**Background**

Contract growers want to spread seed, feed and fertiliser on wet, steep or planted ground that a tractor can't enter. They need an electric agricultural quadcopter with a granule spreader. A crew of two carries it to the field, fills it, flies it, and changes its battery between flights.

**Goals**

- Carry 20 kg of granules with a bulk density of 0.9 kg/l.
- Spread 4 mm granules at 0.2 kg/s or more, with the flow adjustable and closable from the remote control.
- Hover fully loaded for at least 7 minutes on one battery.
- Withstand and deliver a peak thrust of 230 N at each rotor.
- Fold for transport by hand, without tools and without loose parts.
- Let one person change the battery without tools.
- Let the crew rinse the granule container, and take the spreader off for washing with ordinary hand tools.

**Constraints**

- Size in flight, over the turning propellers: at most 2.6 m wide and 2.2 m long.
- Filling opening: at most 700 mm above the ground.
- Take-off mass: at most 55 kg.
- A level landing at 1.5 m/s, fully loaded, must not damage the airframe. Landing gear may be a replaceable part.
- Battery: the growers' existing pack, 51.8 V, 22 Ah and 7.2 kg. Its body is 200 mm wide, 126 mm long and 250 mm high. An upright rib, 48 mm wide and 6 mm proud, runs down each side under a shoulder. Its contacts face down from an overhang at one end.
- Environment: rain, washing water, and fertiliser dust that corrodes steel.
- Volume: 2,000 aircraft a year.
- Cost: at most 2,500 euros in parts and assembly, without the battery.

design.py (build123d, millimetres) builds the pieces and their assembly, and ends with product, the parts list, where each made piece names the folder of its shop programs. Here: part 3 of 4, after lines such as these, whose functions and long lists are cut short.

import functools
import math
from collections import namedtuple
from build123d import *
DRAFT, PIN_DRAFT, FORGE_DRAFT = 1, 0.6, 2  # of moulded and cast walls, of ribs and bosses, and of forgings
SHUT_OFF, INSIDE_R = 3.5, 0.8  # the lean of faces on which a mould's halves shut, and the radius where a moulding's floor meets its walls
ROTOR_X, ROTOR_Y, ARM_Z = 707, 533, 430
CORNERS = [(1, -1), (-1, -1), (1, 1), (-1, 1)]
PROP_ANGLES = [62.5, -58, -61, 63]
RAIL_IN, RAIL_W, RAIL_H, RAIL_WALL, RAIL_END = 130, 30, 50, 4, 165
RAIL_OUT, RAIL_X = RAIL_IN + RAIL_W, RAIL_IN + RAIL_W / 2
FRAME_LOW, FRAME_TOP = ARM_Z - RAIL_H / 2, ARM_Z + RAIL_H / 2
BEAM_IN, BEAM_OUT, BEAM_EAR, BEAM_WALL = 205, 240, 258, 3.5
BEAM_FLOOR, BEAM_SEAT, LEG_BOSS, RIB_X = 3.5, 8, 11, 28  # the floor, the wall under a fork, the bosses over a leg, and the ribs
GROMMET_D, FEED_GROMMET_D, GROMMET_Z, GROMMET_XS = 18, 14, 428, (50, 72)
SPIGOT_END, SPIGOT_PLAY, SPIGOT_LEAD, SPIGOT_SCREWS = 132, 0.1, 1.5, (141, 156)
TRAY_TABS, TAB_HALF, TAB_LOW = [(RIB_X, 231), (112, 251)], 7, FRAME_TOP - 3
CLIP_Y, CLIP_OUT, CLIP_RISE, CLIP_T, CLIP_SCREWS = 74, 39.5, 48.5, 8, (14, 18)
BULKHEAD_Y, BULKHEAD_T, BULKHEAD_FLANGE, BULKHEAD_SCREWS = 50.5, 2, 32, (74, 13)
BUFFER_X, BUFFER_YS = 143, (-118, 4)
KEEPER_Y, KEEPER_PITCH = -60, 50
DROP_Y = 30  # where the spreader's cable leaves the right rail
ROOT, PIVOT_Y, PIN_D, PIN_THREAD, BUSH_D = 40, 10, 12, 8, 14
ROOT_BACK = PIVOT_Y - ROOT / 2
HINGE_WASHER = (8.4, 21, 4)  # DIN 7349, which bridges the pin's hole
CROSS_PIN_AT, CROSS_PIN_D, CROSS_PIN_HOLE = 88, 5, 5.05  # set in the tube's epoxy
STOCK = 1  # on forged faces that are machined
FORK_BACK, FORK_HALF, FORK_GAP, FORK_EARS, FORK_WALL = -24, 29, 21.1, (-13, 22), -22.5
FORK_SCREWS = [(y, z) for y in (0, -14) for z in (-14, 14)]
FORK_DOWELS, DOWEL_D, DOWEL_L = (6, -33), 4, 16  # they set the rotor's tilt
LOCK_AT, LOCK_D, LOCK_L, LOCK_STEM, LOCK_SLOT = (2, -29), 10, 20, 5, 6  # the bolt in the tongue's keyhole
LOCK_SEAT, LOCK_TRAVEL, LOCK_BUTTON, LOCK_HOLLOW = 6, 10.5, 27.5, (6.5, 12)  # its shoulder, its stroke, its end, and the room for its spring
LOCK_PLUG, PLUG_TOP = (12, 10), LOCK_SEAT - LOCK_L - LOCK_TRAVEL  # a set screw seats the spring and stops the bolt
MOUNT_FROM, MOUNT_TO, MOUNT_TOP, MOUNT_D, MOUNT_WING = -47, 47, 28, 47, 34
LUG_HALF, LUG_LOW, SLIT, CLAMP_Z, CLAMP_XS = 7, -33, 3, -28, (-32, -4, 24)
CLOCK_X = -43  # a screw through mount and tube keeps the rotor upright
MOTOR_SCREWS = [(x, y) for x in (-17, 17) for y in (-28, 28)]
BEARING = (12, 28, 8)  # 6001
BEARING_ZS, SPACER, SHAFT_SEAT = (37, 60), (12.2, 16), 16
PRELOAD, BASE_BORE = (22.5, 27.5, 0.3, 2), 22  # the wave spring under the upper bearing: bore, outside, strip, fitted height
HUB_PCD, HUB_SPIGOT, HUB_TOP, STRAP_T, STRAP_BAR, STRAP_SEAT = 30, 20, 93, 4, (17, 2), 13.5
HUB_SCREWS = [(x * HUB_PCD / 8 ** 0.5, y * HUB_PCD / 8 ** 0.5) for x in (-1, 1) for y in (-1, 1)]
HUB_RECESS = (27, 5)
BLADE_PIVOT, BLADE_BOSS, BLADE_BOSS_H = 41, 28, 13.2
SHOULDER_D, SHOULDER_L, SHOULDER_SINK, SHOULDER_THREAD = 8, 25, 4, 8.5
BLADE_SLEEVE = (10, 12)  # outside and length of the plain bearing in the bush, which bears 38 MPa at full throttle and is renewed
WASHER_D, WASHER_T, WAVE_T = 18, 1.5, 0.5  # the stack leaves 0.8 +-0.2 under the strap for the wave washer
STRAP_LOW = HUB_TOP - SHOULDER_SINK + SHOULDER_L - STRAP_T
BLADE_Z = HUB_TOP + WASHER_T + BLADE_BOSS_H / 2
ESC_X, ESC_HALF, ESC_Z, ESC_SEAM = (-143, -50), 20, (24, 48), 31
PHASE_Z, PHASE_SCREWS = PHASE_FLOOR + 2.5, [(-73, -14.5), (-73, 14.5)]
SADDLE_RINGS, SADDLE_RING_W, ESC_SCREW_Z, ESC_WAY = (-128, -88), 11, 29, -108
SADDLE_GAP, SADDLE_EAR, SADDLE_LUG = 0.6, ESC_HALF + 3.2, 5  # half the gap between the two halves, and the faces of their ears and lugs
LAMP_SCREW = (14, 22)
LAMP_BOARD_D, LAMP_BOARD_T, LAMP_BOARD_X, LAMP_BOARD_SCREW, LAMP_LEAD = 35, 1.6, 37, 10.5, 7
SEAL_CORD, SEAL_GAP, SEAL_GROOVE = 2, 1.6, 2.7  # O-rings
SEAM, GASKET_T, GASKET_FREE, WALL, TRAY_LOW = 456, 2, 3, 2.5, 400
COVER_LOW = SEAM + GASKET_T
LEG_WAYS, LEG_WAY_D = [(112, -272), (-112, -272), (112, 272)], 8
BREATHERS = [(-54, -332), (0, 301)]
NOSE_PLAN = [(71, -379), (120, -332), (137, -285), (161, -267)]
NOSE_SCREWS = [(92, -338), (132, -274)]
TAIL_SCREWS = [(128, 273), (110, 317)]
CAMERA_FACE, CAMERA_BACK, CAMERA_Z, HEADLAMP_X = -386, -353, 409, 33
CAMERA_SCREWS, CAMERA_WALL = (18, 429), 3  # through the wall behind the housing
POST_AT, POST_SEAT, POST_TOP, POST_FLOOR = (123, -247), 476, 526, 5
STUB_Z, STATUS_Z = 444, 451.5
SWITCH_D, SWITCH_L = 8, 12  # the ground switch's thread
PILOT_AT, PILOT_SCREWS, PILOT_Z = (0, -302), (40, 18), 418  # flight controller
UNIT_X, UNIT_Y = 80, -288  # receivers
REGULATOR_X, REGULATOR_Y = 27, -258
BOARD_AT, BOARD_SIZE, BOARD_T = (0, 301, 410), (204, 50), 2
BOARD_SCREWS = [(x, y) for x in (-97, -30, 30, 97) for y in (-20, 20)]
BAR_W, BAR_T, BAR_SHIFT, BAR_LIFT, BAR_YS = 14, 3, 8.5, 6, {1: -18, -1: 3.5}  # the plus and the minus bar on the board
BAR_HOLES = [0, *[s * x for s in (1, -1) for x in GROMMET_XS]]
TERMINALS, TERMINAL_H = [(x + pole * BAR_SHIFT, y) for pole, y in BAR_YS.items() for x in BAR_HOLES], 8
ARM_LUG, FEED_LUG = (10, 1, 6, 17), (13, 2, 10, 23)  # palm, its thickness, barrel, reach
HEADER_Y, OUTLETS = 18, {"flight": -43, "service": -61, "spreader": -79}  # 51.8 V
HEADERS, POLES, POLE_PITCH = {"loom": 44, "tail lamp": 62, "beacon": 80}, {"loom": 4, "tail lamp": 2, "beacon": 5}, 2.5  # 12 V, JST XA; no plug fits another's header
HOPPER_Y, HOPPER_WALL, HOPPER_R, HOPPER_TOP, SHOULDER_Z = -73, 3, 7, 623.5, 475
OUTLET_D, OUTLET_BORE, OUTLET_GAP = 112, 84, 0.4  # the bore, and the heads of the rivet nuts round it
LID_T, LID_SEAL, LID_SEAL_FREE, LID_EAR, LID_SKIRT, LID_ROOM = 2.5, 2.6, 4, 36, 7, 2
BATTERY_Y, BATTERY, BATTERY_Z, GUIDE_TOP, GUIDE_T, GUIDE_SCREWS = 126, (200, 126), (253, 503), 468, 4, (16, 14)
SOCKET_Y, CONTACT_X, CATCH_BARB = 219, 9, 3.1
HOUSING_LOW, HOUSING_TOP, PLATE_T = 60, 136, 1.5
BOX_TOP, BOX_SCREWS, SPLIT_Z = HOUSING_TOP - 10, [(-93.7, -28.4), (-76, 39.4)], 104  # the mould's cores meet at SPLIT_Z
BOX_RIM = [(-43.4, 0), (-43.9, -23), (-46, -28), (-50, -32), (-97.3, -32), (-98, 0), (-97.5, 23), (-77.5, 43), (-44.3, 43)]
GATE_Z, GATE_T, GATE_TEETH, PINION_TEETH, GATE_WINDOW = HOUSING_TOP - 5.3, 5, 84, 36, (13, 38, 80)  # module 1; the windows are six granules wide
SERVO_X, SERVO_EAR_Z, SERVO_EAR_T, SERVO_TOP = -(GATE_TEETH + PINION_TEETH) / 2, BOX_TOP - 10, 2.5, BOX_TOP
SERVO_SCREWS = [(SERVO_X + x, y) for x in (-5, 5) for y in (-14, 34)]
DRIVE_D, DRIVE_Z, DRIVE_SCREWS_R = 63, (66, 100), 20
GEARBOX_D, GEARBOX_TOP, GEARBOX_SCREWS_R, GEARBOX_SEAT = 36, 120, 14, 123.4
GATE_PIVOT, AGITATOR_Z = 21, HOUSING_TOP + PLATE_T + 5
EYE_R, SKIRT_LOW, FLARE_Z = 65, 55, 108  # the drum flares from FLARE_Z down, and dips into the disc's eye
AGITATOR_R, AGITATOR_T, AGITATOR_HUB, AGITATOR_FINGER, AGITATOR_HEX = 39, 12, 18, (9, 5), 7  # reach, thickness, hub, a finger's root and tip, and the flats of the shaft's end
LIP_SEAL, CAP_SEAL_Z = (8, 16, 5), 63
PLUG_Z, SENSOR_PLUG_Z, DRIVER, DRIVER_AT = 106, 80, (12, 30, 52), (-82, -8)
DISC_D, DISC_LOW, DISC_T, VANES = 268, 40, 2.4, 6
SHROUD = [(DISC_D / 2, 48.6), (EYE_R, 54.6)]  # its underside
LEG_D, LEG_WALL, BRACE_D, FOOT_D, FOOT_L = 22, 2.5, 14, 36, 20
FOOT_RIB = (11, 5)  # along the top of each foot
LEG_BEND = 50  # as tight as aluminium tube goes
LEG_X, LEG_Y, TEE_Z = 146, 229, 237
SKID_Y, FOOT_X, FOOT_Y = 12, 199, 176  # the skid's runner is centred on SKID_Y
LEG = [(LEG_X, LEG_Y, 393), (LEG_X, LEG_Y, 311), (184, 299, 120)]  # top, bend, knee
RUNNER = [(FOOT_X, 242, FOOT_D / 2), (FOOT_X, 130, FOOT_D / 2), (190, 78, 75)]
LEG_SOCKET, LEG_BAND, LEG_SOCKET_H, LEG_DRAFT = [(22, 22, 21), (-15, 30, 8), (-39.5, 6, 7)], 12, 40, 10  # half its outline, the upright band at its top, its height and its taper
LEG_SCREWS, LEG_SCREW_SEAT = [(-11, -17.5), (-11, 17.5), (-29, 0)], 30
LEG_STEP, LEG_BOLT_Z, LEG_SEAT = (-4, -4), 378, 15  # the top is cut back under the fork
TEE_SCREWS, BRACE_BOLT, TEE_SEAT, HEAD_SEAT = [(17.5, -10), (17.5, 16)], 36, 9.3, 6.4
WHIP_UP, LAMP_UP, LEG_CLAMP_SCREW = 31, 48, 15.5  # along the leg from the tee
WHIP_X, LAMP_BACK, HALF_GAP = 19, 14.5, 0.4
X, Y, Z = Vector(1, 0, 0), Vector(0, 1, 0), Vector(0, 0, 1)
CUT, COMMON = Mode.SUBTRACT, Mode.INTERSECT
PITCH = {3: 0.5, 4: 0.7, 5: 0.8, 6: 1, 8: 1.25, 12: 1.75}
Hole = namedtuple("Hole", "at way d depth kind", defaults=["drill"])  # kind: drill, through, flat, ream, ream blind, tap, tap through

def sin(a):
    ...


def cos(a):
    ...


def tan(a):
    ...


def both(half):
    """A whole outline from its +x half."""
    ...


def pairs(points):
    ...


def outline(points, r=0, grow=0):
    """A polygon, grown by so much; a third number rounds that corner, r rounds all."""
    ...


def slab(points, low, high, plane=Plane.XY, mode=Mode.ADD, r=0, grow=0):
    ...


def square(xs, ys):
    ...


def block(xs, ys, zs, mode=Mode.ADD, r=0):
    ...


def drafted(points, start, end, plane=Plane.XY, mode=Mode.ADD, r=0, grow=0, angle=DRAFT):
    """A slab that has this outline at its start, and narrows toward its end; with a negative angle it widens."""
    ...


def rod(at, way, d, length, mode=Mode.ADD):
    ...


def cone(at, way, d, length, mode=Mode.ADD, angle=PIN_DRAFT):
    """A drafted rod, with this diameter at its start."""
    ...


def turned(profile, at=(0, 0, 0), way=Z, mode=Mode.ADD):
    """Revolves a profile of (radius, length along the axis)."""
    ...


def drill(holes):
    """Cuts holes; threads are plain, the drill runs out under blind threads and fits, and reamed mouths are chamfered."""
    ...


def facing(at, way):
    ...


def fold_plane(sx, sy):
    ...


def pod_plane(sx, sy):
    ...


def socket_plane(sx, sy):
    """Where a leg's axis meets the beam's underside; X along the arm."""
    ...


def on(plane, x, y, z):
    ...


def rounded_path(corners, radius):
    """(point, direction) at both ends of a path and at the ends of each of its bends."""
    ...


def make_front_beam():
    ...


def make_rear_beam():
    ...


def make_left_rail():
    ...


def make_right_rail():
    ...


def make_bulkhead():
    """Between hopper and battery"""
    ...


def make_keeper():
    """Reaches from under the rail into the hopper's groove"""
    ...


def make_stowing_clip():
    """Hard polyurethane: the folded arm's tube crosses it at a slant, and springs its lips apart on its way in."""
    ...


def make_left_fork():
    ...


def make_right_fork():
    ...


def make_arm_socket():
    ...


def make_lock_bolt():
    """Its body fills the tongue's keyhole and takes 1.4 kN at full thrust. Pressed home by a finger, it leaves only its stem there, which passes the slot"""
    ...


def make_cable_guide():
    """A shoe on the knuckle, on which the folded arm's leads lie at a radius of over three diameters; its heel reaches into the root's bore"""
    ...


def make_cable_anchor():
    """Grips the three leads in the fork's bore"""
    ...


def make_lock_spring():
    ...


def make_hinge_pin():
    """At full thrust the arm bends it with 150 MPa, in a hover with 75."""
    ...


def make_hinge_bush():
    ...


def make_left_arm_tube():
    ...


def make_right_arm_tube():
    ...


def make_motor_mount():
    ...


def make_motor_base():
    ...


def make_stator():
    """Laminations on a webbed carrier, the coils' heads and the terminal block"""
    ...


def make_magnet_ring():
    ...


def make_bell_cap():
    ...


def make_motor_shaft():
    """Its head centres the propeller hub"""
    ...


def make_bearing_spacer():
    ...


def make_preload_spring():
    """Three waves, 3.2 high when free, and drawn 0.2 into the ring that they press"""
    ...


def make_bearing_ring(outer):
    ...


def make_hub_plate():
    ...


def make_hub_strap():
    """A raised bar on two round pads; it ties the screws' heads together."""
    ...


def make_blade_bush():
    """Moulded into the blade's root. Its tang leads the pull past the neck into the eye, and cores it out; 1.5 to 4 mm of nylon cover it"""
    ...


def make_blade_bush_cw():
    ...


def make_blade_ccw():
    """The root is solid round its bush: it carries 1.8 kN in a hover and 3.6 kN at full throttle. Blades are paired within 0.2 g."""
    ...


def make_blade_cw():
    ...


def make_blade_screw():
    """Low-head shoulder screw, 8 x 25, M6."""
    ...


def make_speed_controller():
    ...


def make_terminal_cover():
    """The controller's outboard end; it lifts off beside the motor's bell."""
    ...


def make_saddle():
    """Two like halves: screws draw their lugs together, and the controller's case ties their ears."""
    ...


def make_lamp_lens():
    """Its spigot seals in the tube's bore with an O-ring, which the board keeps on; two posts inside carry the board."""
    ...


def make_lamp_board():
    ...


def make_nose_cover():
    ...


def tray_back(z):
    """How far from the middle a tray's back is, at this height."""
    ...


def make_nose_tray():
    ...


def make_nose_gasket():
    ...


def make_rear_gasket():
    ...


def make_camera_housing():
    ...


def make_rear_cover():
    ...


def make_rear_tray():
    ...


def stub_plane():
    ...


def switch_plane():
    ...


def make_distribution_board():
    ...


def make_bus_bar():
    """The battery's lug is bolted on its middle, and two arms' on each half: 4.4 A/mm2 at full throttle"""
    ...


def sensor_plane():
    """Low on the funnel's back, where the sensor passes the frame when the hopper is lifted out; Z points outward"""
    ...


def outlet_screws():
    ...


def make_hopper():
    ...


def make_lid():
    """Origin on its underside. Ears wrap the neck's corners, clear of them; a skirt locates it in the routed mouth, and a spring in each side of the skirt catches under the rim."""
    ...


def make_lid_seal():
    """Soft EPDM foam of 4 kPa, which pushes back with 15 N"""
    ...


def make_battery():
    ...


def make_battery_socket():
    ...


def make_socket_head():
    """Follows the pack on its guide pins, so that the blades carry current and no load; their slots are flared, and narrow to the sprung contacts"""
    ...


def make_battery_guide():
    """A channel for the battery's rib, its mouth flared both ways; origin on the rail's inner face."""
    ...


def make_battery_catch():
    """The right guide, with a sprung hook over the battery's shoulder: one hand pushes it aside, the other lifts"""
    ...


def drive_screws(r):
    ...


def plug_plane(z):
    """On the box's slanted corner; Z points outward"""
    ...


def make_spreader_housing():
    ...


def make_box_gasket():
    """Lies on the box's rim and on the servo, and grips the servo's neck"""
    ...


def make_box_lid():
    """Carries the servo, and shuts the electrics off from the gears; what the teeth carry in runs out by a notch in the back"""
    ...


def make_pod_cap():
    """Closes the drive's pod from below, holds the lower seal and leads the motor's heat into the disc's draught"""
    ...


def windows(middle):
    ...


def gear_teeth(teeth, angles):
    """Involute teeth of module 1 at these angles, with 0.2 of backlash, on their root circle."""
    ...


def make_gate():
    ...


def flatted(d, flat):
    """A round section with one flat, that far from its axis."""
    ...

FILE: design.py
def make_pinion():
    with BuildPart() as p:
        extrude(gear_teeth(PINION_TEETH, [(k + 0.5) * 360 / PINION_TEETH for k in range(PINION_TEETH)]), GATE_T, dir=Z)
        extrude(flatted(6.1, 2.05), GATE_T, dir=Z, mode=CUT)
    return p.part


def make_outlet_plate():
    """Also covers the gears, and holds the box's lid down"""
    with BuildPart() as p:
        rod((0, 0, 0), Z, OUTLET_D, PLATE_T)
        slab(BOX_RIM, 0, PLATE_T)
        extrude(windows(90), PLATE_T, dir=Z, mode=CUT)
        drill([Hole((x, y, 0), Z, d, PLATE_T) for places, d in ((outlet_screws(), 4.5), (BOX_SCREWS, 3.4), ([(0, 0)], 9)) for x, y in places])
    return p.part


def agitator_plan():
    (root, tip), reach = AGITATOR_FINGER, AGITATOR_R
    with BuildSketch() as s:
        add(outline(both([(reach, -tip / 2, 2), (AGITATOR_HUB / 4, -root / 2)][::-1] + [(reach, tip / 2, 2), (AGITATOR_HUB / 4, root / 2)])))
        Circle(AGITATOR_HUB / 2)
        fillet(s.vertices().filter_by(lambda v: abs(v.X) < AGITATOR_HUB / 2 and abs(v.Y) > 1), 4)
    return s.sketch


def hexagon(flats):
    with BuildSketch() as s:
        RegularPolygon(flats / 2, 6, major_radius=False)
    return s.sketch


def make_agitator():
    """Two fingers sweep the windows a granule's size above the plate. The hexagon bears 19 N m before it yields, and the drive gives 14 at most"""
    with BuildPart() as p:
        extrude(agitator_plan(), AGITATOR_T, dir=Z)
        extrude(hexagon(AGITATOR_HEX + 0.05), AGITATOR_T, dir=Z, mode=CUT)
    return p.part


def disc_hollow():
    """The room under the hub's cone, and for the screw's head"""
    low = DISC_LOW
    with BuildPart() as p:
        turned([(7.2, low), (24.5, low), (8.3, low + 9.4), (7.5, low + 9.4)])
        turned([(0, low), (5, low), (4.9, low + 3), (2.25, low + 3), (2.25, low + 6), (0, low + 6)])
    return p.part


def disc_eye(r=EYE_R):
    """The room in the eye, between the floor's rim and the shroud's."""
    with BuildPart() as p:
        turned([(0, DISC_LOW + 1), (r - 1.5, DISC_LOW + 1), (r, SHROUD[1][1] + 0.5), (r, 70), (0, 70)])
    return p.part


def make_disc():
    """An impeller, whose vanes pass two granules' size under the drum: the smooth shroud shows"""
    r, low, floor, high = DISC_D / 2, DISC_LOW, EYE_R - 1.6, SKIRT_LOW - 8
    with BuildPart() as vane:
        slab([(-1.1, low), (1.1, low), (1.4, 57), (-1.4, 57)], floor - 1, r, Plane.YZ)
        slab([(floor - 1, low + 0.5), (93, low + 1), (r - 3, 49.4), (floor - 1, 55.8)], -2, 2, Plane.XZ, COMMON)
        add(disc_eye(), mode=CUT)
        with BuildPart():
            slab([(-1.05, low + 1), (1.05, low + 1), (0.9, high), (-0.9, high)], 28, EYE_R, Plane.YZ)
            slab([(28, low), (EYE_R, low), (EYE_R, high), (31, high)], -2, 2, Plane.XZ, COMMON)
    with BuildPart() as p:
        turned([*SHROUD, *[(x, z + DISC_T) for x, z in SHROUD[::-1]]])
        turned([(0, low), (floor, low), (floor, low + DISC_T), (26, low + DISC_T), (8.5, 52.5), (7.2, 58), (0, 58)])
        with PolarLocations(0, VANES):
            add(vane.part)
        add(disc_hollow(), mode=CUT)
        extrude(Plane.XY.offset(low + 6) * flatted(8.1, 3.05), 14, dir=Z, mode=CUT)
    return p.part


def make_drive_case():
    (low, shoulder), top = DRIVE_Z, GEARBOX_TOP
    with BuildPart() as p:
        turned([(4.05, low), (DRIVE_D / 2, low), (DRIVE_D / 2, shoulder), (GEARBOX_D / 2, shoulder), (GEARBOX_D / 2, top), (4.05, top)])
        drill([Hole((x, y, low), Z, 3, 7) for x, y in drive_screws(DRIVE_SCREWS_R)] + [Hole((x, y, top), -Z, 3, 6) for x, y in drive_screws(GEARBOX_SCREWS_R)])
    return p.part


def make_drive_rotor():
    low = DISC_LOW + 6
    with BuildPart() as p:
        rod((0, 0, low), Z, 8, 100 - low)
        block((3, 5), (-5, 5), (low, 60), CUT)
        rod((0, 0, low), Z, 4, 10, CUT)
    return p.part


def make_drive_output():
    top = AGITATOR_Z + AGITATOR_T - 0.2
    with BuildPart() as p:
        extrude(Plane.XY.offset(AGITATOR_Z) * hexagon(AGITATOR_HEX), top - AGITATOR_Z, dir=Z)
        rod((0, 0, AGITATOR_Z), Z, 8, AGITATOR_T, COMMON)
        rod((0, 0, 100.5), Z, 8, AGITATOR_Z - 100.5)
        rod((0, 0, top), -Z, 4, 8, CUT)
    return p.part


def make_servo():
    with BuildPart() as p:
        block((-10, 10), (-10.2, 30.2), (SERVO_TOP - 38, SERVO_TOP), r=1.5)
        block((-9.5, 9.5), (-17, 37), (SERVO_EAR_Z, SERVO_EAR_Z + SERVO_EAR_T), r=1.5)
        rod((0, 0, SERVO_TOP), Z, 13, 2.5)
        drill([Hole((0, 0, SERVO_TOP + 2.5), -Z, 8.1, 8)] + [Hole((x - SERVO_X, y, SERVO_EAR_Z), Z, 4, SERVO_EAR_T) for x, y in SERVO_SCREWS])
    return p.part


def make_servo_output():
    with BuildPart() as p:
        rod((0, 0, SERVO_TOP - 5), Z, 8, GATE_Z - SERVO_TOP + 5)
        extrude(Plane.XY.offset(GATE_Z) * flatted(6, 2), GATE_T, dir=Z)
    return p.part


# ---------------------------------------------------------------- landing gear


def skid_corners(sx):
    """From the front end to the rear end."""
    half = lambda sy: [Vector(sx * x, sy * y, z) for x, y, z in LEG] + [Vector(sx * x, SKID_Y + sy * y, z) for x, y, z in RUNNER]
    return half(-1) + half(1)[::-1]


def leg_plane(sx, sy):
    """At the tee: Z up the leg, X toward the brace."""
    top, knee = (Vector(sx * x, sy * y, z) for x, y, z in LEG[1:])
    up = (top - knee).normalized()
    return Plane(knee + up * ((TEE_Z - knee.Z) / up.Z), x_dir=X * -sx + up * (sx * up.X), z_dir=up)


def skid_holes(sx):
    return [Hole(on(p, 0, LEG_D / 2, LEG_BOLT_Z - FRAME_LOW), -p.y_dir, 4.2, LEG_D, "through") for p in (socket_plane(sx, 1), socket_plane(sx, -1))]


def skid(sx):
    path = rounded_path(skid_corners(sx), LEG_BEND)
    edges = [Edge.make_tangent_arc(a, way, b) if k % 2 else Edge.make_line(a, b) for k, ((a, way), (b, _)) in enumerate(zip(path, path[1:]))]
    with BuildPart() as p:
        with BuildSketch(Plane(path[0][0], z_dir=path[0][1])):
            Circle(LEG_D / 2)
            Circle(LEG_D / 2 - LEG_WALL, mode=CUT)
        sweep(path=Wire(edges))
        drill(skid_holes(sx))
    return p.part


def make_left_skid():
    return skid(1)


def make_right_skid():
    return skid(-1)


def leg_socket_holes():
    bolt, low, wide = LEG_BOLT_Z - FRAME_LOW, -LEG_SOCKET_H, LEG_SOCKET[1][1]
    holes = [Hole((x, y, low), Z, d, depth, kind) for x, y in LEG_SCREWS for d, depth, kind in ((5.5, LEG_SOCKET_H, "through"), (9, LEG_SOCKET_H - LEG_SCREW_SEAT, "flat"))]
    return holes + [Hole((0, wide, bolt), -Y, 8, wide - LEG_SEAT, "flat"), Hole((0, LEG_SEAT, bolt), -Y, 4.5, 5, "through"), Hole((0, -wide, bolt), Y, 4, wide - LEG_D / 2, "tap through")]


def leg_socket_forging():
    plan, band = [*LEG_SOCKET, *[(x, -y, r) for x, y, r in LEG_SOCKET[::-1]]], LEG_BAND * tan(FORGE_DRAFT)
    rings = ((STOCK, STOCK * tan(FORGE_DRAFT)), (-LEG_BAND, -band), (-LEG_SOCKET_H, -band - (LEG_SOCKET_H - LEG_BAND) * tan(LEG_DRAFT)))
    with BuildPart() as p:
        loft([Plane.XY.offset(z) * outline(plan, grow=grow) for z, grow in rings], ruled=True)
    return p.part


def make_leg_socket():
    """Three screws stand round the tube, which ends on a shoulder; a level landing at 1.5 m/s pulls the worst of them with 3 kN, under its preload."""
    low, end, r = -LEG_SOCKET_H, LEG[0][2] - FRAME_LOW, LEG_D / 2 + 0.05
    with BuildPart() as p:
        add(leg_socket_forging())
        block((-50, 40), (-40, 40), (0, 5), CUT)
        block((LEG_STEP[0], 40), (-40, 40), (LEG_STEP[1], 0), CUT)
        turned([(0, low), (r + 0.3, low), (r, low + 0.3), (r, end), (0, end)], mode=CUT)
        drill(leg_socket_holes())
    return p.part


def brace_way():
    """The brace's direction in a leg's plane."""
    leg = leg_plane(1, -1)
    return Vector((-X).dot(leg.x_dir), 0, (-X).dot(leg.z_dir))


def sleeve(d, start, end, pull, way=Z):
    """A rod whose ends lean both ways from the parting, so that its halves leave their moulds."""
    lean = d * tan(SHUT_OFF)
    with BuildPart() as p:
        rod(way * (start - 1), way, d, end - start + 2)
        slab([(-d, start + lean), (0, start), (d, start + lean), (d, end - lean), (0, end), (-d, end - lean)], -d, d, Plane((0, 0, 0), x_dir=pull, z_dir=pull.cross(way)), COMMON)
    add(p.part)


def tee_outside(side):
    with BuildPart() as p:
        sleeve(LEG_D + 6, -22, 22, Y)
        sleeve(BRACE_D + 6, 2, 43, Y, brace_way())
        drafted([(8, -16), (22, -15, 4), (30, -2), (30, 13), (22, 21, 4), (8, 21)], 0, -4 * side, Plane.XZ, angle=3)
        for x, z in TEE_SCREWS:
            cone((x, 0, z), Y * side, 8, HEAD_SEAT, angle=3)
        cone(brace_way() * BRACE_BOLT + Y * (side * TEE_SEAT), Y * side, 7, 3, CUT, -3)
        block((-30, 60), (HALF_GAP * side, -30 * side), (-30, 30), CUT)
    return p.part


def tee_half(side):
    way = brace_way()
    with BuildPart() as p:
        add(tee_outside(side))
        rod((0, 0, -24), Z, LEG_D + 0.04, 48, CUT)
        turned([(0, 13), (BRACE_D / 2 + 0.02, 13.8), (BRACE_D / 2 + 0.02, 46), (0, 46)], way=way, mode=CUT)
        for x, z in TEE_SCREWS:
            rod((x, 0, z), Y * side, 3.3 if side > 0 else 2.3, 14, CUT)
            cone((x, HEAD_SEAT * side, z), Y * side, 6, 8, CUT, -DRAFT)
        rod(way * BRACE_BOLT, Y * side, 3.3, 12, CUT)
    return p.part


def make_tee_cap():
    return tee_half(1)


def make_tee_body():
    return tee_half(-1)


def brace_half():
    return leg_plane(1, -1).origin.X - 14


def make_brace():
    with BuildPart() as p:
        turned([(BRACE_D / 2 - 1, -brace_half()), (BRACE_D / 2, -brace_half()), (BRACE_D / 2, brace_half()), (BRACE_D / 2 - 1, brace_half())], way=X)
        drill(brace_holes())
    return p.part


def brace_holes():
    return [Hole((s * (brace_half() + 14 - BRACE_BOLT), -BRACE_D / 2, 0), Y, 3.3, BRACE_D, "through") for s in (1, -1)]

def make_foot():
    r, h, bore = FOOT_D / 2, FOOT_L / 2, LEG_D / 2 - 0.2
    with BuildPart() as p:
        turned([(bore, -h), (r - 2, -h), (r, -h + 3), (r, h - 3), (r - 2, h), (bore, h)])
        with PolarLocations(r + 0.5, 6, start_angle=0):
            Cylinder(2, FOOT_L, mode=CUT)
        block((-FOOT_RIB[0] / 2, FOOT_RIB[0] / 2), (-r - FOOT_RIB[1], -bore - 1), (-h, h), r=2.5)
    return p.part


def clamp_outside(side, holder=None):
    with BuildPart() as p:
        sleeve(LEG_D + 5, -8.3, 8.3, X)
        drafted(square((-LEG_CLAMP_SCREW - 3.5, LEG_CLAMP_SCREW + 3.5), (-4, 4)), 0, HEAD_SEAT * side, Plane.YZ, r=3)
        if holder == "whip":
            drafted(square((-6.3, 6.3), (-7.5, 7.5)), 0, WHIP_X + 2, Plane.YZ, r=1.5)
        if holder == "lamp":
            for end, angle in ((25, DRAFT), (0, -SHUT_OFF)):
                drafted(square((-7.5, 7.5), (-3.8, 35.8)), LAMP_BACK, end, Plane.YZ, r=1.8, angle=angle)
        block((HALF_GAP * side, -30 * side), (-30, 30), (-30, 60), CUT)
    return p.part


def clamp_back(side, holder=None):
    """A half's solid outside, with the front of its holder cut away."""
    with BuildPart() as p:
        add(clamp_outside(side, holder))
        block((18 if holder == "lamp" else 12.5, 30), (-9, 9), (-30, 60), CUT)
    return p.part


def clamp_half(side, holder=None):
    """Half of a collar on a leg, with ears along Y; the +X half carries a holder."""
    with BuildPart() as p:
        add(clamp_outside(side, holder))
        if holder == "whip":
            rod((WHIP_X, 0, -9), Z, 7.1, 18, CUT)
            slab([(WHIP_X, -3.55), (30, -3.8), (30, 3.8), (WHIP_X, 3.55)], -9, 9, mode=CUT)
        if holder == "lamp":
            slab([(0, 8.6), (LAMP_BACK, 9), (LAMP_BACK, 40), (0, 40)], -10, 10, Plane.XZ, CUT)
            drafted(square((-3.1, 3.1), (4.9, 29.1)), 20, 26, Plane.YZ, CUT, angle=-DRAFT)
            drafted(square((-1.5, 1.5), (28, 37)), 20.5, 26, Plane.YZ, CUT, angle=-DRAFT)
            for top, floor in ((33.5, 17.5), (2.8, 22.5)):  # cored from behind
                drafted(square((-5, 5), (-1.5, top)), 0, floor, Plane.YZ, CUT)
        rod((0, 0, -10), Z, LEG_D + 0.04, 60, CUT)
        drill([Hole((0, s * LEG_CLAMP_SCREW, 0), X * side, 3.3 if side > 0 else 2.3, 8) for s in (1, -1)])
    return p.part


def make_whip_holder():
    return clamp_half(1, "whip")


def make_lamp_holder():
    return clamp_half(1, "lamp")


def make_leg_strap():
    return clamp_half(-1)


# ---------------------------------------------------------------- standard parts and units

HEADS = {"cap": {3: (5.5, 3), 4: (7, 4), 5: (8.5, 5), 6: (10, 6)}, "button": {3: (5.7, 1.65), 4: (7.6, 2.2), 5: (9.5, 2.75)}, "tapping": {2.2: (4.2, 1.8), 2.9: (5.5, 2.4), 3.5: (6.6, 2.9)}}


@functools.cache
def make_screw(kind, d, length):
    (head, high), r = HEADS[kind][d], d / 2
    tip = [(0.1 * d, -length), (r, 0.8 * d - length)] if kind == "tapping" else [(0.38 * d, -length), (r, 0.12 * d - length)]
    crown = [(head / 2, 0.9 * high), (0.45 * head, high)] if kind == "cap" else [(head / 2, 0.3 * high), (0.4 * head, 0.72 * high), (0.25 * head, high)]
    with BuildPart() as p:
        turned([(0, -length), *tip, (r, 0), (head / 2, 0), *crown, (0, high)])
        with BuildSketch(Plane.XY.offset(high)):
            RegularPolygon(0.4 * d if kind == "cap" else 0.3 * d, 6, major_radius=False)
        extrude(amount=-0.55 * high, mode=CUT)
    return p.part


@functools.cache
def make_nut(d, flats, high, collar=0):
    with BuildPart() as p:
        with BuildSketch():
            RegularPolygon(flats / 2, 6, major_radius=False)
        extrude(amount=high)
        if collar:
            rod((0, 0, high), Z, 0.9 * flats, collar)
        rod((0, 0, 0), Z, d, high + collar, CUT)
    return p.part


@functools.cache
def make_ring(bore, outside, thickness):
    with BuildPart() as p:
        turned([(bore / 2, 0), (outside / 2, 0), (outside / 2, thickness), (bore / 2, thickness)])
    return p.part


def make_round(*steps):
    """A round unit from (diameter, from, to) steps along z."""
    with BuildPart() as p:
        for d, low, high in steps:
            rod((0, 0, low), Z, d, high - low)
    return p.part


def make_grommet(hole, wall):
    r = hole / 2
    with BuildPart() as p:
        turned([(r - 1.5, -1.5), (r + 1.4, -1.5), (r + 1.4, 0), (r + 0.05, 0), (r + 0.05, wall), (r + 1, wall), (r, wall + 1.2), (r - 1.5, wall + 1.2)])
    return p.part


def make_rivet_nut():
    """Closed, M4, with a thin head, as set in the hopper's floor; origin on its head's face."""
    wall = -OUTLET_GAP - HOPPER_WALL - 0.2
    with BuildPart() as p:
        turned([(2, 0), (3.6, 0), (3.6, -OUTLET_GAP), (3, -OUTLET_GAP), (3, wall), (4, wall), (4, wall - 1), (3, wall - 1), (3, -14), (0, -14), (0, -12), (2, -12)])
    return p.part


def make_set_screw(d, length):
    with BuildPart() as p:
        turned([(0, -length), (0.38 * d, -length), (d / 2, 0.12 * d - length), (d / 2, -0.6), (d / 2 - 0.6, 0), (0, 0)])
        extrude(hexagon(d / 2), -4.5, mode=CUT)
    return p.part


def make_lug(palm, thick, barrel, reach):
    """A crimped M5 ring lug, its barrel toward -y."""
    with BuildPart() as p:
        rod((0, 0, 0), Z, palm, thick)
        block((-barrel / 2 + 1, barrel / 2 - 1), (-palm / 2 - 4, 0), (0, thick))
        rod((0, -palm / 2 - 2, barrel / 2), -Y, barrel - 0.2, reach - palm / 2 - 2)
        rod((0, 0, 0), Z, 5.3, thick, CUT)
    return p.part


def make_terminal():
    with BuildPart() as p:
        block((-5, 5), (-5, 5), (0, TERMINAL_H), r=1)
        rod((0, 0, 0), Z, 5, TERMINAL_H, CUT)
    return p.part


def make_dowel(d, length):
    with BuildPart() as p:
        turned([(0, 0), (d / 2 - 0.5, 0), (d / 2, 0.5), (d / 2, length - 0.5), (d / 2 - 0.5, length), (0, length)])
    return p.part


def make_case(w, d, h, r=2):
    with BuildPart() as p:
        block((-w / 2, w / 2), (-d / 2, d / 2), (0, h), r=r)
    return p.part


def make_o_ring(bore, cord):
    with BuildPart() as p:
        Torus((bore + cord) / 2, cord / 2)
    return p.part


def make_antenna_post():
    high = POST_TOP - POST_SEAT
    with BuildPart() as p:
        turned([(0, -16), (5, -16), (5, 0), (16.5, 0), (13.5, high, 1.5), (0, high)])
    return p.part


def make_stub_antenna():
    with BuildPart() as p:
        rod((0, 0, -WALL - 5), Z, 6, WALL + 5)
        rod((0, 0, 0), Z, 9, 7)
        rod((0, 0, 4), (0.85, 0, 0.5), 6, 19)
    return p.part


def make_power_socket():
    """Molex Micro-Fit 3.0, four poles in a row."""
    with BuildPart() as p:
        block((-7.8, 7.8), (-2.5, 2.5), (0, 9.9))
        block((-6.3, 6.3), (-1.7, 1.7), (2, 9.9), CUT)
        slab([(2.5, 6), (3.3, 6), (2.5, 9)], -1.5, 1.5, Plane.YZ)
    return p.part


def make_power_plug():
    with BuildPart() as p:
        block((-6.2, 6.2), (-1.6, 1.6), (2.5, 9.9))
        block((-6.4, 6.4), (-2.3, 2.3), (9.9, 16.5))
        slab([(2.3, 12), (3.7, 12), (3.7, 5.9), (2.7, 5.9), (3.7, 4.2), (4.7, 4.2), (4.7, 16.5), (3.7, 16.5), (3.7, 13.2), (2.3, 13.2)], -1.5, 1.5, Plane.YZ)  # latch
    return p.part


def make_damper():
    with BuildPart() as p:
        turned([(0, -6), (1.5, -6), (1.5, 0), (4, 0), (4, 8), (1.5, 8), (1.5, 3), (0, 3)])
    return p.part


def make_flight_controller():
    a, b = PILOT_SCREWS
    with BuildPart() as p:
        block((-a - 5, a + 5), (-b - 6, b + 6), (0, 2), r=4)
        block((-a + 6, a - 6), (-b - 6, b + 6), (2, 20), r=4)
        drill([Hole((x * a, y * b, 0), Z, 3.4, 2) for x, y in CORNERS])
    return p.part


# ---------------------------------------------------------------- assembly

if __name__ == "__main__":
    SIDES = (1, -1)
    folds = [fold_plane(*c) for c in CORNERS]
    pods = [pod_plane(*c) for c in CORNERS]
    legs = [leg_plane(*c) for c in CORNERS]
    hubs = [Plane(p.origin, x_dir=(cos(a), sin(a), 0), z_dir=Z) for p, a in zip(pods, PROP_ANGLES)]
    ups = [1 if f.z_dir.Z > 0 else -1 for f in folds]
    blades = [[Plane(on(h, s * BLADE_PIVOT, 0, BLADE_Z), x_dir=h.x_dir * s, z_dir=Z) for s in SIDES] for h in hubs]
    clamps = [Plane(on(legs[k], 0, 0, up), x_dir=way - legs[k].z_dir * way.dot(legs[k].z_dir), z_dir=legs[k].z_dir)
              for k, up, way in ((0, WHIP_UP, Vector(0.53, -0.85, 0)), (1, WHIP_UP, Vector(-0.53, -0.85, 0)), (1, LAMP_UP, Vector(-0.1, -1, 0)), (2, LAMP_UP - 10, Vector(1, 0.15, 0)))]
    feet = [Vector(sx * FOOT_X, SKID_Y + sy * FOOT_Y, FOOT_D / 2) for sx, sy in CORNERS]
    sockets = [socket_plane(*c) for c in CORNERS]
    stows = [Plane((sx * RAIL_OUT, sy * CLIP_Y, ARM_Z), x_dir=X * sx, z_dir=Z * sy) for sx in SIDES for sy in SIDES]
    spreader, (inlet, sensor_inlet) = Pos(0, HOPPER_Y, 0), (Plane(p.origin + Y * HOPPER_Y, p.x_dir, p.z_dir) for p in map(plug_plane, (PLUG_Z, SENSOR_PLUG_Z)))
    stub, switch, sensor = stub_plane(), switch_plane(), sensor_plane()
    floor, board_top = TRAY_LOW + WALL, BOARD_AT[2] + BOARD_T
    bar_z = {1: board_top + TERMINAL_H, -1: board_top + TERMINAL_H + BAR_LIFT}
    presses = [f.z_dir * -sx for f, (sx, _) in zip(folds, CORNERS)]  # the way that each lock's button is pressed
    locks = [on(f, *LOCK_AT, 0) for f in folds]
    header_y, lid_z, plate_top = BOARD_AT[1] + HEADER_Y, HOPPER_TOP + LID_SEAL, HOUSING_TOP + PLATE_T

    def cap(d, length):
        return make_screw("cap", d, length)

    def button(d, length):
        return make_screw("button", d, length)

    def tapping(d, length):
        return make_screw("tapping", d, length)

    def on_bar(pole, x, rise=0):
        """On top of the plus or the minus bar, at one of its holes."""
        return Vector(x + pole * BAR_SHIFT, BOARD_AT[1] + BAR_YS[pole], bar_z[pole] + BAR_T + rise)

    def through_tray(sy, x):
        return facing((x, sy * (tray_back(GROMMET_Z) + WALL), GROMMET_Z), Y * -sy)

    left_fork, right_fork, socket, hinge_pin, bush = make_left_fork(), make_right_fork(), make_arm_socket(), make_hinge_pin(), make_hinge_bush()
    lock_bolt, spring, lock_plug, both_walls = make_lock_bolt(), make_lock_spring(), make_set_screw(*LOCK_PLUG), BEAM_WALL + WALL + 1
    left_tube, right_tube, mount, saddle, controller = make_left_arm_tube(), make_right_arm_tube(), make_motor_mount(), make_saddle(), make_speed_controller()
    base, stator, magnets, bell, shaft, spacer = make_motor_base(), make_stator(), make_magnet_ring(), make_bell_cap(), make_motor_shaft(), make_bearing_spacer()
    outer_ring, inner_ring, hub_plate, strap, blade_screw = make_bearing_ring(True), make_bearing_ring(False), make_hub_plate(), make_hub_strap(), make_blade_screw()
    blade_ccw, blade_cw, lens, lamp_board, o_ring = make_blade_ccw(), make_blade_cw(), make_lamp_lens(), make_lamp_board(), make_o_ring(32.5, SEAL_CORD)
    clip, grommet, keeper, foot, brace = make_stowing_clip(), make_grommet(GROMMET_D, both_walls), make_keeper(), make_foot(), make_brace()
    leg_socket, tee_cap, tee_body, whip_holder, lamp_holder, leg_strap = make_leg_socket(), make_tee_cap(), make_tee_body(), make_whip_holder(), make_lamp_holder(), make_leg_strap()
    post, damper, cross_pin = make_antenna_post(), make_damper(), make_dowel(CROSS_PIN_D, 45)
    buffer = make_round((4, -10, 0), (15, 0, SHOULDER_Z - FRAME_TOP))
    whip, leg_lamp, headlamp = make_round((7, -80, 12)), make_case(5.5, 6, 24, 1), make_round((20, 0, 20))
    power_socket, power_plug, terminal, bus_bar = make_power_socket(), make_power_plug(), make_terminal(), make_bus_bar()
    header = {use: make_case((poles + 1) * POLE_PITCH, 6.4, 10, 1) for use, poles in POLES.items()}
    arm_lug, feed_lug, feed_grommet, leg_grommet = make_lug(*ARM_LUG), make_lug(*FEED_LUG), make_grommet(FEED_GROMMET_D, both_walls), make_grommet(LEG_WAY_D, WALL)
    blade_bush, blade_bush_cw = make_blade_bush(), make_blade_bush_cw()
    dowel, terminal_cover, rivet_nut = make_dowel(DOWEL_D, DOWEL_L), make_terminal_cover(), make_rivet_nut()
    anchor, cable_guide, preload_spring, regulator = make_cable_anchor(), make_cable_guide(), make_preload_spring(), make_case(50, 24, 15)
    lip_seal = make_ring(LIP_SEAL[0], LIP_SEAL[1] + 0.2, LIP_SEAL[2])

    assembly = Compound(children=[
        Location() * make_front_beam(),  # Front beam-1
        Location() * make_rear_beam(),  # Rear beam-1
        Location() * make_left_rail(),  # Left rail-1
        Location() * make_right_rail(),  # Right rail-1
        *[facing((sx * RAIL_X, sy * y, ARM_Z + s * RAIL_H / 2), Z * s) * button(5, 10) for s in SIDES for sx, sy in CORNERS for y in SPIGOT_SCREWS],  # Rail screw
        Pos(-RAIL_X, DROP_Y, FRAME_LOW) * make_grommet(12, RAIL_WALL),  # Grommet-1
        Location() * make_bulkhead(),  # Bulkhead-1
        *[facing((sx * (RAIL_IN - BULKHEAD_T), BULKHEAD_SCREWS[0], ARM_Z + s * BULKHEAD_SCREWS[1]), X * -sx) * button(4, 6) for sx in SIDES for s in SIDES],  # Bulkhead screw
        Pos(RAIL_IN, BATTERY_Y, ARM_Z) * make_battery_guide(),  # Battery guide-1
        Pos(-RAIL_IN, BATTERY_Y, ARM_Z) * Rot(0, 0, 180) * make_battery_catch(),  # Battery catch-1
        *[facing((sx * (RAIL_IN - GUIDE_T), BATTERY_Y + a * GUIDE_SCREWS[0], ARM_Z + b * GUIDE_SCREWS[1]), X * -sx) * button(4, 8) for sx in SIDES for a, b in CORNERS],  # Guide screw
        *[p.location * clip for p in stows],  # Stowing clip
        *[facing((sx * (RAIL_OUT + CLIP_T), sy * CLIP_Y + a * CLIP_SCREWS[0], ARM_Z + b * CLIP_SCREWS[1]), X * sx) * button(4, 12) for sx in SIDES for sy in SIDES for a, b in CORNERS],  # Clip screw
        *[Pos(sx * BUFFER_X, y, FRAME_TOP) * buffer for sx in SIDES for y in BUFFER_YS],  # Hopper buffer
        *[Pos(sx * RAIL_X, KEEPER_Y, FRAME_LOW - 2) * Rot(0, 0, 90 - 90 * sx) * keeper for sx in SIDES],  # Keeper
        *[facing((sx * RAIL_X, KEEPER_Y + s * KEEPER_PITCH / 2, FRAME_LOW - 2), -Z) * button(4, 8) for sx in SIDES for s in SIDES],  # Keeper screw
        *[p.location * leg_socket for p in sockets],  # Leg socket
        *[facing(on(p, x, y, -LEG_SCREW_SEAT), -Z) * cap(5, 40) for p in sockets for x, y in LEG_SCREWS],  # Leg socket screw
        Location() * make_left_skid(),  # Left skid-1
        Location() * make_right_skid(),  # Right skid-1
        *[Plane(at, x_dir=X, z_dir=Y).location * foot for at in feet],  # Foot
        *[facing(on(p, 0, LEG_SEAT, LEG_BOLT_Z - FRAME_LOW), p.y_dir) * cap(4, 35) for p in sockets],  # Leg bolt
        *[p.location * tee_body for p in legs],  # Tee body
        *[p.location * tee_cap for p in legs],  # Tee cap
        *[Plane((0, p.origin.Y, TEE_Z), x_dir=X, z_dir=X.cross(p.y_dir)).location * brace for p in legs[::2]],  # Brace
        *[facing(on(p, x, HEAD_SEAT, z), p.y_dir) * tapping(2.9, 13) for p in legs for x, z in TEE_SCREWS],  # Tee screw
        *[facing(on(p, *(brace_way() * BRACE_BOLT + Y * TEE_SEAT)), p.y_dir) * button(3, 25) for p in legs],  # Brace bolt
        *[facing(on(p, *(brace_way() * BRACE_BOLT - Y * TEE_SEAT)), -p.y_dir) * make_nut(3, 5.5, 2.4, 1.6) for p in legs],  # Brace nut
        *[p.location * leg_strap for p in clamps],  # Leg strap
        *[p.location * whip_holder for p in clamps[:2]],  # Whip holder
        *[p.location * lamp_holder for p in clamps[2:]],  # Lamp holder
        *[facing(on(p, HEAD_SEAT, s * LEG_CLAMP_SCREW, 0), p.x_dir) * tapping(2.9, 13) for p in clamps for s in SIDES],  # Strap screw
        *[p.location * Pos(WHIP_X, 0, 0) * whip for p in clamps[:2]],  # Whip antenna
        *[p.location * Pos(22.75, 0, 5) * leg_lamp for p in clamps[2:]],  # Leg lamp
        *[facing(on(f, FORK_BACK - DOWEL_L / 2, y, 0), f.x_dir) * dowel for f in folds for y in FORK_DOWELS],  # Fork dowel
        *[f.location * left_fork for f in folds[::2]],  # Left fork
        *[f.location * right_fork for f in folds[1::2]],  # Right fork
        *[facing(on(f, ROOT_BACK - 6.5, y, z), f.x_dir) * cap(6, 16) for f in folds for y, z in FORK_SCREWS],  # Fork screw
        *[f.location * Pos(FORK_BACK, 0, 0) * anchor for f in folds],  # Cable anchor
        *[f.location * cable_guide for f in folds],  # Cable guide
        *[facing(at - way * LOCK_SEAT, -way) * lock_bolt for at, way in zip(locks, presses)],  # Lock bolt
        *[facing(at - way * PLUG_TOP, -way) * spring for at, way in zip(locks, presses)],  # Lock spring
        *[facing(at + way * (LOCK_PLUG[1] - PLUG_TOP), way) * lock_plug for at, way in zip(locks, presses)],  # Lock plug
        *[facing(on(f, 0, PIVOT_Y, u * FORK_HALF), f.z_dir * u) * hinge_pin for f, u in zip(folds, ups)],  # Hinge pin
        *[facing(on(f, 0, PIVOT_Y, -u * FORK_HALF), f.z_dir * -u) * make_ring(*HINGE_WASHER) for f, u in zip(folds, ups)],  # Hinge washer
        *[facing(on(f, 0, PIVOT_Y, -u * (FORK_HALF + HINGE_WASHER[2])), f.z_dir * -u) * make_nut(8, 13, 6.8, 2.4) for f, u in zip(folds, ups)],  # Hinge nut
        *[f.location * socket for f in folds],  # Arm socket
        *[facing(on(f, 0, PIVOT_Y, s * ROOT / 2), f.z_dir * s) * bush for f in folds for s in SIDES],  # Hinge bush
        *[f.location * Pos(CROSS_PIN_AT, 0, -22.5) * cross_pin for f in folds],  # Tube pin
        *[p.location * left_tube for p in pods[::2]],  # Left arm tube
        *[p.location * right_tube for p in pods[1::2]],  # Right arm tube
        *[p.location * Pos(ESC_WAY, 0, 0) * Rot(0, 0, a) * saddle for p in pods for a in (0, 180)],  # Saddle
        *[facing(on(p, x, SADDLE_LUG, CLAMP_Z + 1), p.y_dir) * cap(3, 16) for p in pods for x in SADDLE_RINGS],  # Saddle screw
        *[facing(on(p, x, -SADDLE_LUG, CLAMP_Z + 1), -p.y_dir) * make_nut(3, 5.5, 2.4, 1.6) for p in pods for x in SADDLE_RINGS],  # Saddle nut
        *[p.location * controller for p in pods],  # Speed controller
        *[facing(on(p, x, s * SADDLE_EAR, ESC_SCREW_Z), p.y_dir * s) * button(3, 8) for p in pods for s in SIDES for x in SADDLE_RINGS],  # Controller screw
        *[p.location * terminal_cover for p in pods],  # Terminal cover
        *[p.location * Pos(x, y, ESC_Z[1]) * button(3, 20) for p in pods for x, y in PHASE_SCREWS],  # Terminal cover screw
        *[p.location * mount for p in pods],  # Motor mount
        *[facing(on(p, x, LUG_HALF, CLAMP_Z), p.y_dir) * cap(4, 14) for p in pods for x in CLAMP_XS],  # Mount screw
        *[p.location * Pos(CLOCK_X, 0, MOUNT_TOP) * button(3, 10) for p in pods],  # Clocking screw
        *[p.location * base for p in pods],  # Motor base
        *[facing(on(p, x, y, MOUNT_TOP - 5), -Z) * cap(4, 12) for p in pods for x, y in MOTOR_SCREWS],  # Motor screw
        *[p.location * stator for p in pods],  # Stator
        *[p.location * Pos(0, 0, z) * outer_ring for p in pods for z in BEARING_ZS],  # Bearing outer ring
        *[p.location * Pos(0, 0, BEARING_ZS[1] - PRELOAD[3]) * preload_spring for p in pods],  # Preload spring
        *[p.location * Pos(0, 0, z) * inner_ring for p in pods for z in BEARING_ZS],  # Bearing inner ring
        *[h.location * Pos(0, 0, BEARING_ZS[0] + BEARING[2]) * spacer for h in hubs],  # Bearing spacer
        *[h.location * shaft for h in hubs],  # Motor shaft
        *[h.location * Pos(0, 0, BEARING_ZS[0] - 1.2) * make_ring(5.3, 15, 1.2) for h in hubs],  # Shaft washer
        *[facing(on(h, 0, 0, BEARING_ZS[0] - 1.2), -Z) * cap(5, 12) for h in hubs],  # Shaft screw
        *[h.location * magnets for h in hubs],  # Magnet ring
        *[h.location * bell for h in hubs],  # Bell cap
        *[h.location * hub_plate for h in hubs],  # Hub plate
        *[h.location * Pos(x, y, HUB_TOP - HUB_RECESS[1]) * cap(4, 18) for h in hubs for x, y in HUB_SCREWS],  # Hub screw
        *[h.location * Pos(s * BLADE_PIVOT, 0, z) * make_ring(8.2, WASHER_D, WASHER_T) for h in hubs for z in (HUB_TOP, BLADE_Z + BLADE_BOSS_H / 2) for s in SIDES],  # Blade washer
        *[h.location * Pos(s * BLADE_PIVOT, 0, STRAP_LOW - WAVE_T - 0.15) * make_ring(8.4, 16, WAVE_T) for h in hubs for s in SIDES],  # Wave washer
        *[h.location * Pos(0, 0, STRAP_LOW) * strap for h in hubs],  # Hub strap
        *[h.location * Pos(s * BLADE_PIVOT, 0, STRAP_LOW + STRAP_T) * blade_screw for h in hubs for s in SIDES],  # Blade screw
        *[b.location * blade_ccw for b in blades[0] + blades[3]],  # Blade CCW
        *[b.location * blade_cw for b in blades[1] + blades[2]],  # Blade CW
        *[b.location * blade_bush for b in blades[0] + blades[3]],  # Blade bush
        *[b.location * blade_bush_cw for b in blades[1] + blades[2]],  # Blade bush CW
        *[b.location * Pos(0, 0, -BLADE_SLEEVE[1] / 2) * make_ring(SHOULDER_D + 0.04, BLADE_SLEEVE[0] + 0.04, BLADE_SLEEVE[1]) for pair in blades for b in pair],  # Blade sleeve
        *[p.location * lens for p in pods],  # Lamp lens
        *[facing(on(p, LAMP_BOARD_X + LAMP_BOARD_T + SEAL_GROOVE / 2, 0, 0), p.x_dir) * o_ring for p in pods],  # Lamp seal
        *[Plane(on(p, LAMP_BOARD_X, 0, 0), x_dir=p.y_dir, z_dir=p.x_dir).location * lamp_board for p in pods],  # Lamp board
        *[facing(on(p, LAMP_BOARD_X, s * LAMP_BOARD_SCREW, 0), -p.x_dir) * tapping(2.2, 6.5) for p in pods for s in SIDES],  # Lamp board screw
        *[facing(on(p, MOUNT_TO + 2, s * LAMP_SCREW[0], LAMP_SCREW[1]), p.x_dir) * button(3, 8) for p in pods for s in SIDES],  # Lens screw
        Location() * make_nose_tray(),  # Nose tray-1
        Location() * make_rear_tray(),  # Rear tray-1
        *[Pos(x, sy * y, SEAM) * button(4, 12) for sy in (-1, 1) for x, y in pairs(TRAY_TABS)],  # Tray screw
        *[through_tray(sy, x) * grommet for sy in (-1, 1) for x in BAR_HOLES[1:]],  # Beam grommet
        *[through_tray(1, s * BAR_SHIFT) * feed_grommet for s in SIDES],  # Battery grommet
        *[Pos(x, y, TRAY_LOW) * leg_grommet for x, y in LEG_WAYS],  # Leg grommet
        *[Pos(x, y, floor) * make_round((12, 0, 1)) for x, y in BREATHERS],  # Breather
        Pos(0, 0, SEAM) * make_nose_gasket(),  # Nose gasket-1
        Pos(0, 0, SEAM) * make_rear_gasket(),  # Rear gasket-1
        Location() * make_nose_cover(),  # Nose cover-1
        Location() * make_rear_cover(),  # Rear cover-1
        *[facing((x, y, COVER_LOW - 4.5), -Z) * tapping(3.5, 13) for x, y in pairs(NOSE_SCREWS + TAIL_SCREWS)],  # Cover screw
        *[Pos(x, y, POST_SEAT) * post for x, y in pairs([POST_AT])],  # Antenna post
        *[facing((x, y, POST_SEAT - POST_FLOOR), -Z) * make_nut(10, 16, 5) for x, y in pairs([POST_AT])],  # Antenna nut
        Location() * make_camera_housing(),  # Camera housing-1
        *[facing((s * CAMERA_SCREWS[0], CAMERA_BACK + CAMERA_WALL, CAMERA_SCREWS[1]), Y) * tapping(3.5, 13) for s in SIDES],  # Camera screw
        facing((0, CAMERA_FACE + WALL, CAMERA_Z), Y) * make_round((11.6, -2, 0), (19, 0, 20)),  # Camera-1
        *[facing((s * HEADLAMP_X, CAMERA_FACE + WALL, CAMERA_Z), Y) * headlamp for s in SIDES],  # Headlamp
        facing((0, NOSE_PLAN[0][1] + WALL + 4.1, STATUS_Z), -Y) * make_round((5.8, 2.5, 4), (5, 4, 8)),  # Status lamp-1
        switch.location * make_round((SWITCH_D, -SWITCH_L, 0), (10, 0, 2), (6, 2, 3.5)),  # Ground switch-1
        switch.location * Pos(0, 0, -WALL - 4) * make_nut(8, 13, 4),  # Ground switch nut-1
        *[Pos(PILOT_AT[0] + a * PILOT_SCREWS[0], PILOT_AT[1] + b * PILOT_SCREWS[1], PILOT_Z - 8) * damper for a, b in CORNERS],  # Damper
        Pos(*PILOT_AT, PILOT_Z) * make_flight_controller(),  # Flight controller-1
        *[Pos(PILOT_AT[0] + a * PILOT_SCREWS[0], PILOT_AT[1] + b * PILOT_SCREWS[1], PILOT_Z + 2) * button(3, 6) for a, b in CORNERS],  # Damper screw
        Pos(UNIT_X, UNIT_Y - 8, floor) * make_case(40, 44, 15),  # Satellite receiver-1
        Pos(-UNIT_X, UNIT_Y - 8, floor) * make_case(40, 44, 15),  # Radio receiver-1
        *[Pos(x, REGULATOR_Y, floor) * regulator for x in (-REGULATOR_X, REGULATOR_X)],  # Regulator
        Pos(*BOARD_AT) * make_distribution_board(),  # Distribution board-1
        *[Pos(BOARD_AT[0] + x, BOARD_AT[1] + y, board_top) * tapping(2.9, 9.5) for x, y in BOARD_SCREWS],  # Board screw
        *[Pos(x, header_y, board_top) * Rot(0, 0, 180) * power_socket for x in OUTLETS.values()],  # Power socket
        *[Pos(x, header_y, board_top) * Rot(0, 0, 180) * power_plug for x in OUTLETS.values()],  # Power plug
        *[Pos(x, BOARD_AT[1] + y, board_top) * terminal for x, y in TERMINALS],  # Battery terminal
        *[Pos(on_bar(-1, x, -BAR_T - BAR_LIFT)) * make_ring(5.3, 10, BAR_LIFT) for x in BAR_HOLES],  # Bar spacer
        *[Pos(on_bar(pole, 0, -BAR_T)) * bus_bar for pole in SIDES],  # Bus bar
        *[Pos(on_bar(pole, 0)) * feed_lug for pole in SIDES],  # Battery lug
        *[Pos(on_bar(pole, x)) * arm_lug for pole in SIDES for x in BAR_HOLES[1:]],  # Arm lug
        *[Pos(on_bar(1, x, (ARM_LUG if x else FEED_LUG)[1])) * button(5, 10) for x in BAR_HOLES],  # Plus screw
        *[Pos(on_bar(-1, x, (ARM_LUG if x else FEED_LUG)[1])) * button(5, 16) for x in BAR_HOLES],  # Minus screw
        Pos(HEADERS["loom"], header_y, board_top) * header["loom"],  # Loom plug-1
        Pos(HEADERS["tail lamp"], header_y, board_top) * header["tail lamp"],  # Lamp plug-1
        Pos(HEADERS["beacon"], header_y, board_top) * header["beacon"],  # Beacon plug-1
        stub.location * make_stub_antenna(),  # Beacon-1
        stub.location * Pos(0, 0, -WALL - 3.2) * make_nut(6, 10, 3.2),  # Beacon nut-1
        Pos(0, SOCKET_Y, FRAME_TOP) * make_battery_socket(),  # Battery socket-1
        Pos(0, SOCKET_Y, FRAME_TOP) * make_socket_head(),  # Socket head-1
        *[Pos(s * RIB_X, SOCKET_Y - 3, FRAME_TOP + 4) * button(4, 12) for s in SIDES],  # Battery socket screw
        Pos(0, BATTERY_Y, 0) * make_battery(),  # Battery-1
        Location() * make_hopper(),  # Hopper-1
        Pos(0, HOPPER_Y, lid_z) * make_lid(),  # Lid-1
        Pos(0, HOPPER_Y, lid_z) * make_lid_seal(),  # Lid seal-1
        sensor.location * make_round((12, -14, 0), (17, 0, 4), (12, 4, 20)),  # Empty sensor-1
        facing(on(sensor, 0, 0, -HOPPER_WALL), -sensor.z_dir) * make_nut(12, 18, 6),  # Sensor nut-1
        *[spreader * facing((x, y, plate_top), -Z) * rivet_nut for x, y in outlet_screws()],  # Rivet nut
        spreader * make_spreader_housing(),  # Spreader housing-1
        spreader * make_drive_case(),  # Disc motor-1
        spreader * make_drive_rotor(),  # Disc motor rotor-1
        spreader * make_drive_output(),  # Gearbox output-1
        *[spreader * Pos(x, y, GEARBOX_SEAT) * button(3, 8) for x, y in drive_screws(GEARBOX_SCREWS_R)],  # Gearbox screw
        *[spreader * facing((x, y, HOUSING_LOW), -Z) * button(3, 12) for x, y in drive_screws(DRIVE_SCREWS_R)],  # Disc motor screw
        *[spreader * Pos(0, 0, z) * lip_seal for z in (HOUSING_LOW, HOUSING_TOP - LIP_SEAL[2])],  # Lip seal
        spreader * make_pod_cap(),  # Pod cap-1
        spreader * Pos(0, 0, CAP_SEAL_Z) * make_o_ring(61, SEAL_CORD),  # Cap seal-1
        spreader * Pos(0, 0, GATE_Z) * make_gate(),  # Gate-1

        spreader * Pos(SERVO_X, 0, 0) * make_servo(),  # Servo-1
        spreader * Pos(SERVO_X, 0, 0) * make_servo_output(),  # Servo output-1
        *[spreader * facing((x, y, SERVO_EAR_Z), -Z) * tapping(2.9, 9.5) for x, y in SERVO_SCREWS],  # Servo screw
        spreader * Pos(0, 0, BOX_TOP) * make_box_gasket(),  # Box gasket-1
        spreader * make_box_lid(),  # Box lid-1
        spreader * Pos(SERVO_X, 0, GATE_Z) * make_pinion(),  # Pinion-1
        spreader * Pos(*DRIVER_AT, HOUSING_LOW + WALL) * make_case(*DRIVER, 1),  # Spreader driver-1
        inlet.location * make_round((12, -10, 0), (16, 0, 20)),  # Spreader plug-1
        inlet.location * Pos(0, 0, -WALL - 6) * make_nut(12, 18, 6),  # Plug nut-1
        sensor_inlet.location * make_round((8, -8.5, 0), (11, 0, 16)),  # Sensor plug-1
        sensor_inlet.location * Pos(0, 0, -WALL - 4) * make_nut(8, 13, 4),  # Sensor plug nut-1
        spreader * Pos(0, 0, HOUSING_TOP) * make_outlet_plate(),  # Outlet plate-1
        *[spreader * Pos(x, y, plate_top) * tapping(2.9, 19) for x, y in BOX_SCREWS],  # Box screw
        *[spreader * facing((x, y, SPLIT_Z), -Z) * cap(4, 40) for x, y in outlet_screws()],  # Spreader screw
        spreader * Pos(0, 0, AGITATOR_Z) * make_agitator(),  # Agitator-1
        spreader * Pos(0, 0, AGITATOR_Z + AGITATOR_T) * make_ring(4.3, 12, 1),  # Agitator washer-1
        spreader * Pos(0, 0, AGITATOR_Z + AGITATOR_T + 1) * button(4, 8),  # Agitator screw-1
        spreader * make_disc(),  # Disc-1
        spreader * facing((0, 0, DISC_LOW + 3), -Z) * button(4, 10),  # Disc screw-1
    ])

    def some(name, count, k=0):
        """The names of the k-th set of so many copies."""
        return [f"{name}-{k * count + i + 1}" for i in range(count)]

    def sets(k, **counts):
        return [n for name, count in counts.items() for n in some(name.replace("_", " "), count, k)]

    def put(names, way, travel=40):
        return {"put": [names] if isinstance(names, str) else names, "from": Vector(way), "travel": travel}

    def made(material, finish, *names, **words):
        return {n: {"folder": n.lower().replace(" ", "_"), "material": material, "finish": finish, **words} for n in names}

    def standard(size, *names, finish="blackened steel"):
        return {n: {"bought": size, "finish": finish} for n in names}

    def unit(name, grams, finish="black plastic", **words):
        return {"bought": name, "grams": grams, "finish": finish, **words}

    def thread(male, d, start, end, pitch=None):
        return {"male": male, "d": d, "pitch": pitch or PITCH[d], "from": Vector(start), "to": Vector(end)}

    tubes = ["Left arm tube-1", "Right arm tube-1", "Left arm tube-2", "Right arm tube-2"]
    blade_names = [some("Blade CCW", 2), some("Blade CW", 2), some("Blade CW", 2, 1), some("Blade CCW", 2, 1)]
    bush_names = [some("Blade bush", 2), some("Blade bush CW", 2), some("Blade bush CW", 2, 1), some("Blade bush", 2, 1)]
    hands = [1, -1, -1, 1]
    skids = ["Left skid-1", "Right skid-1"] * 2
    beams, trays = ["Front beam-1", "Rear beam-1"], ["Nose tray-1", "Rear tray-1"]
    soldered, lugs = sets(0, Power_socket=3, Battery_terminal=10, Loom_plug=1, Lamp_plug=1, Beacon_plug=1), [[f"Battery lug-{i + 1}", *some("Arm lug", 4, i)] for i in (0, 1)]
    holders = some("Whip holder", 2) + some("Lamp holder", 2)
    forks = ["Left fork-1", "Right fork-1", "Left fork-2", "Right fork-2"]
    guides, grommets = ["Battery guide-1", "Battery catch-1"], [some("Beam grommet", 4), some("Beam grommet", 4, 1) + some("Battery grommet", 2)]
    bodies, joints, joins, stops, drives, springs = {"frame": []}, [], [], [], [], []
    arm_order, prop_order, stowing = [], [], {}
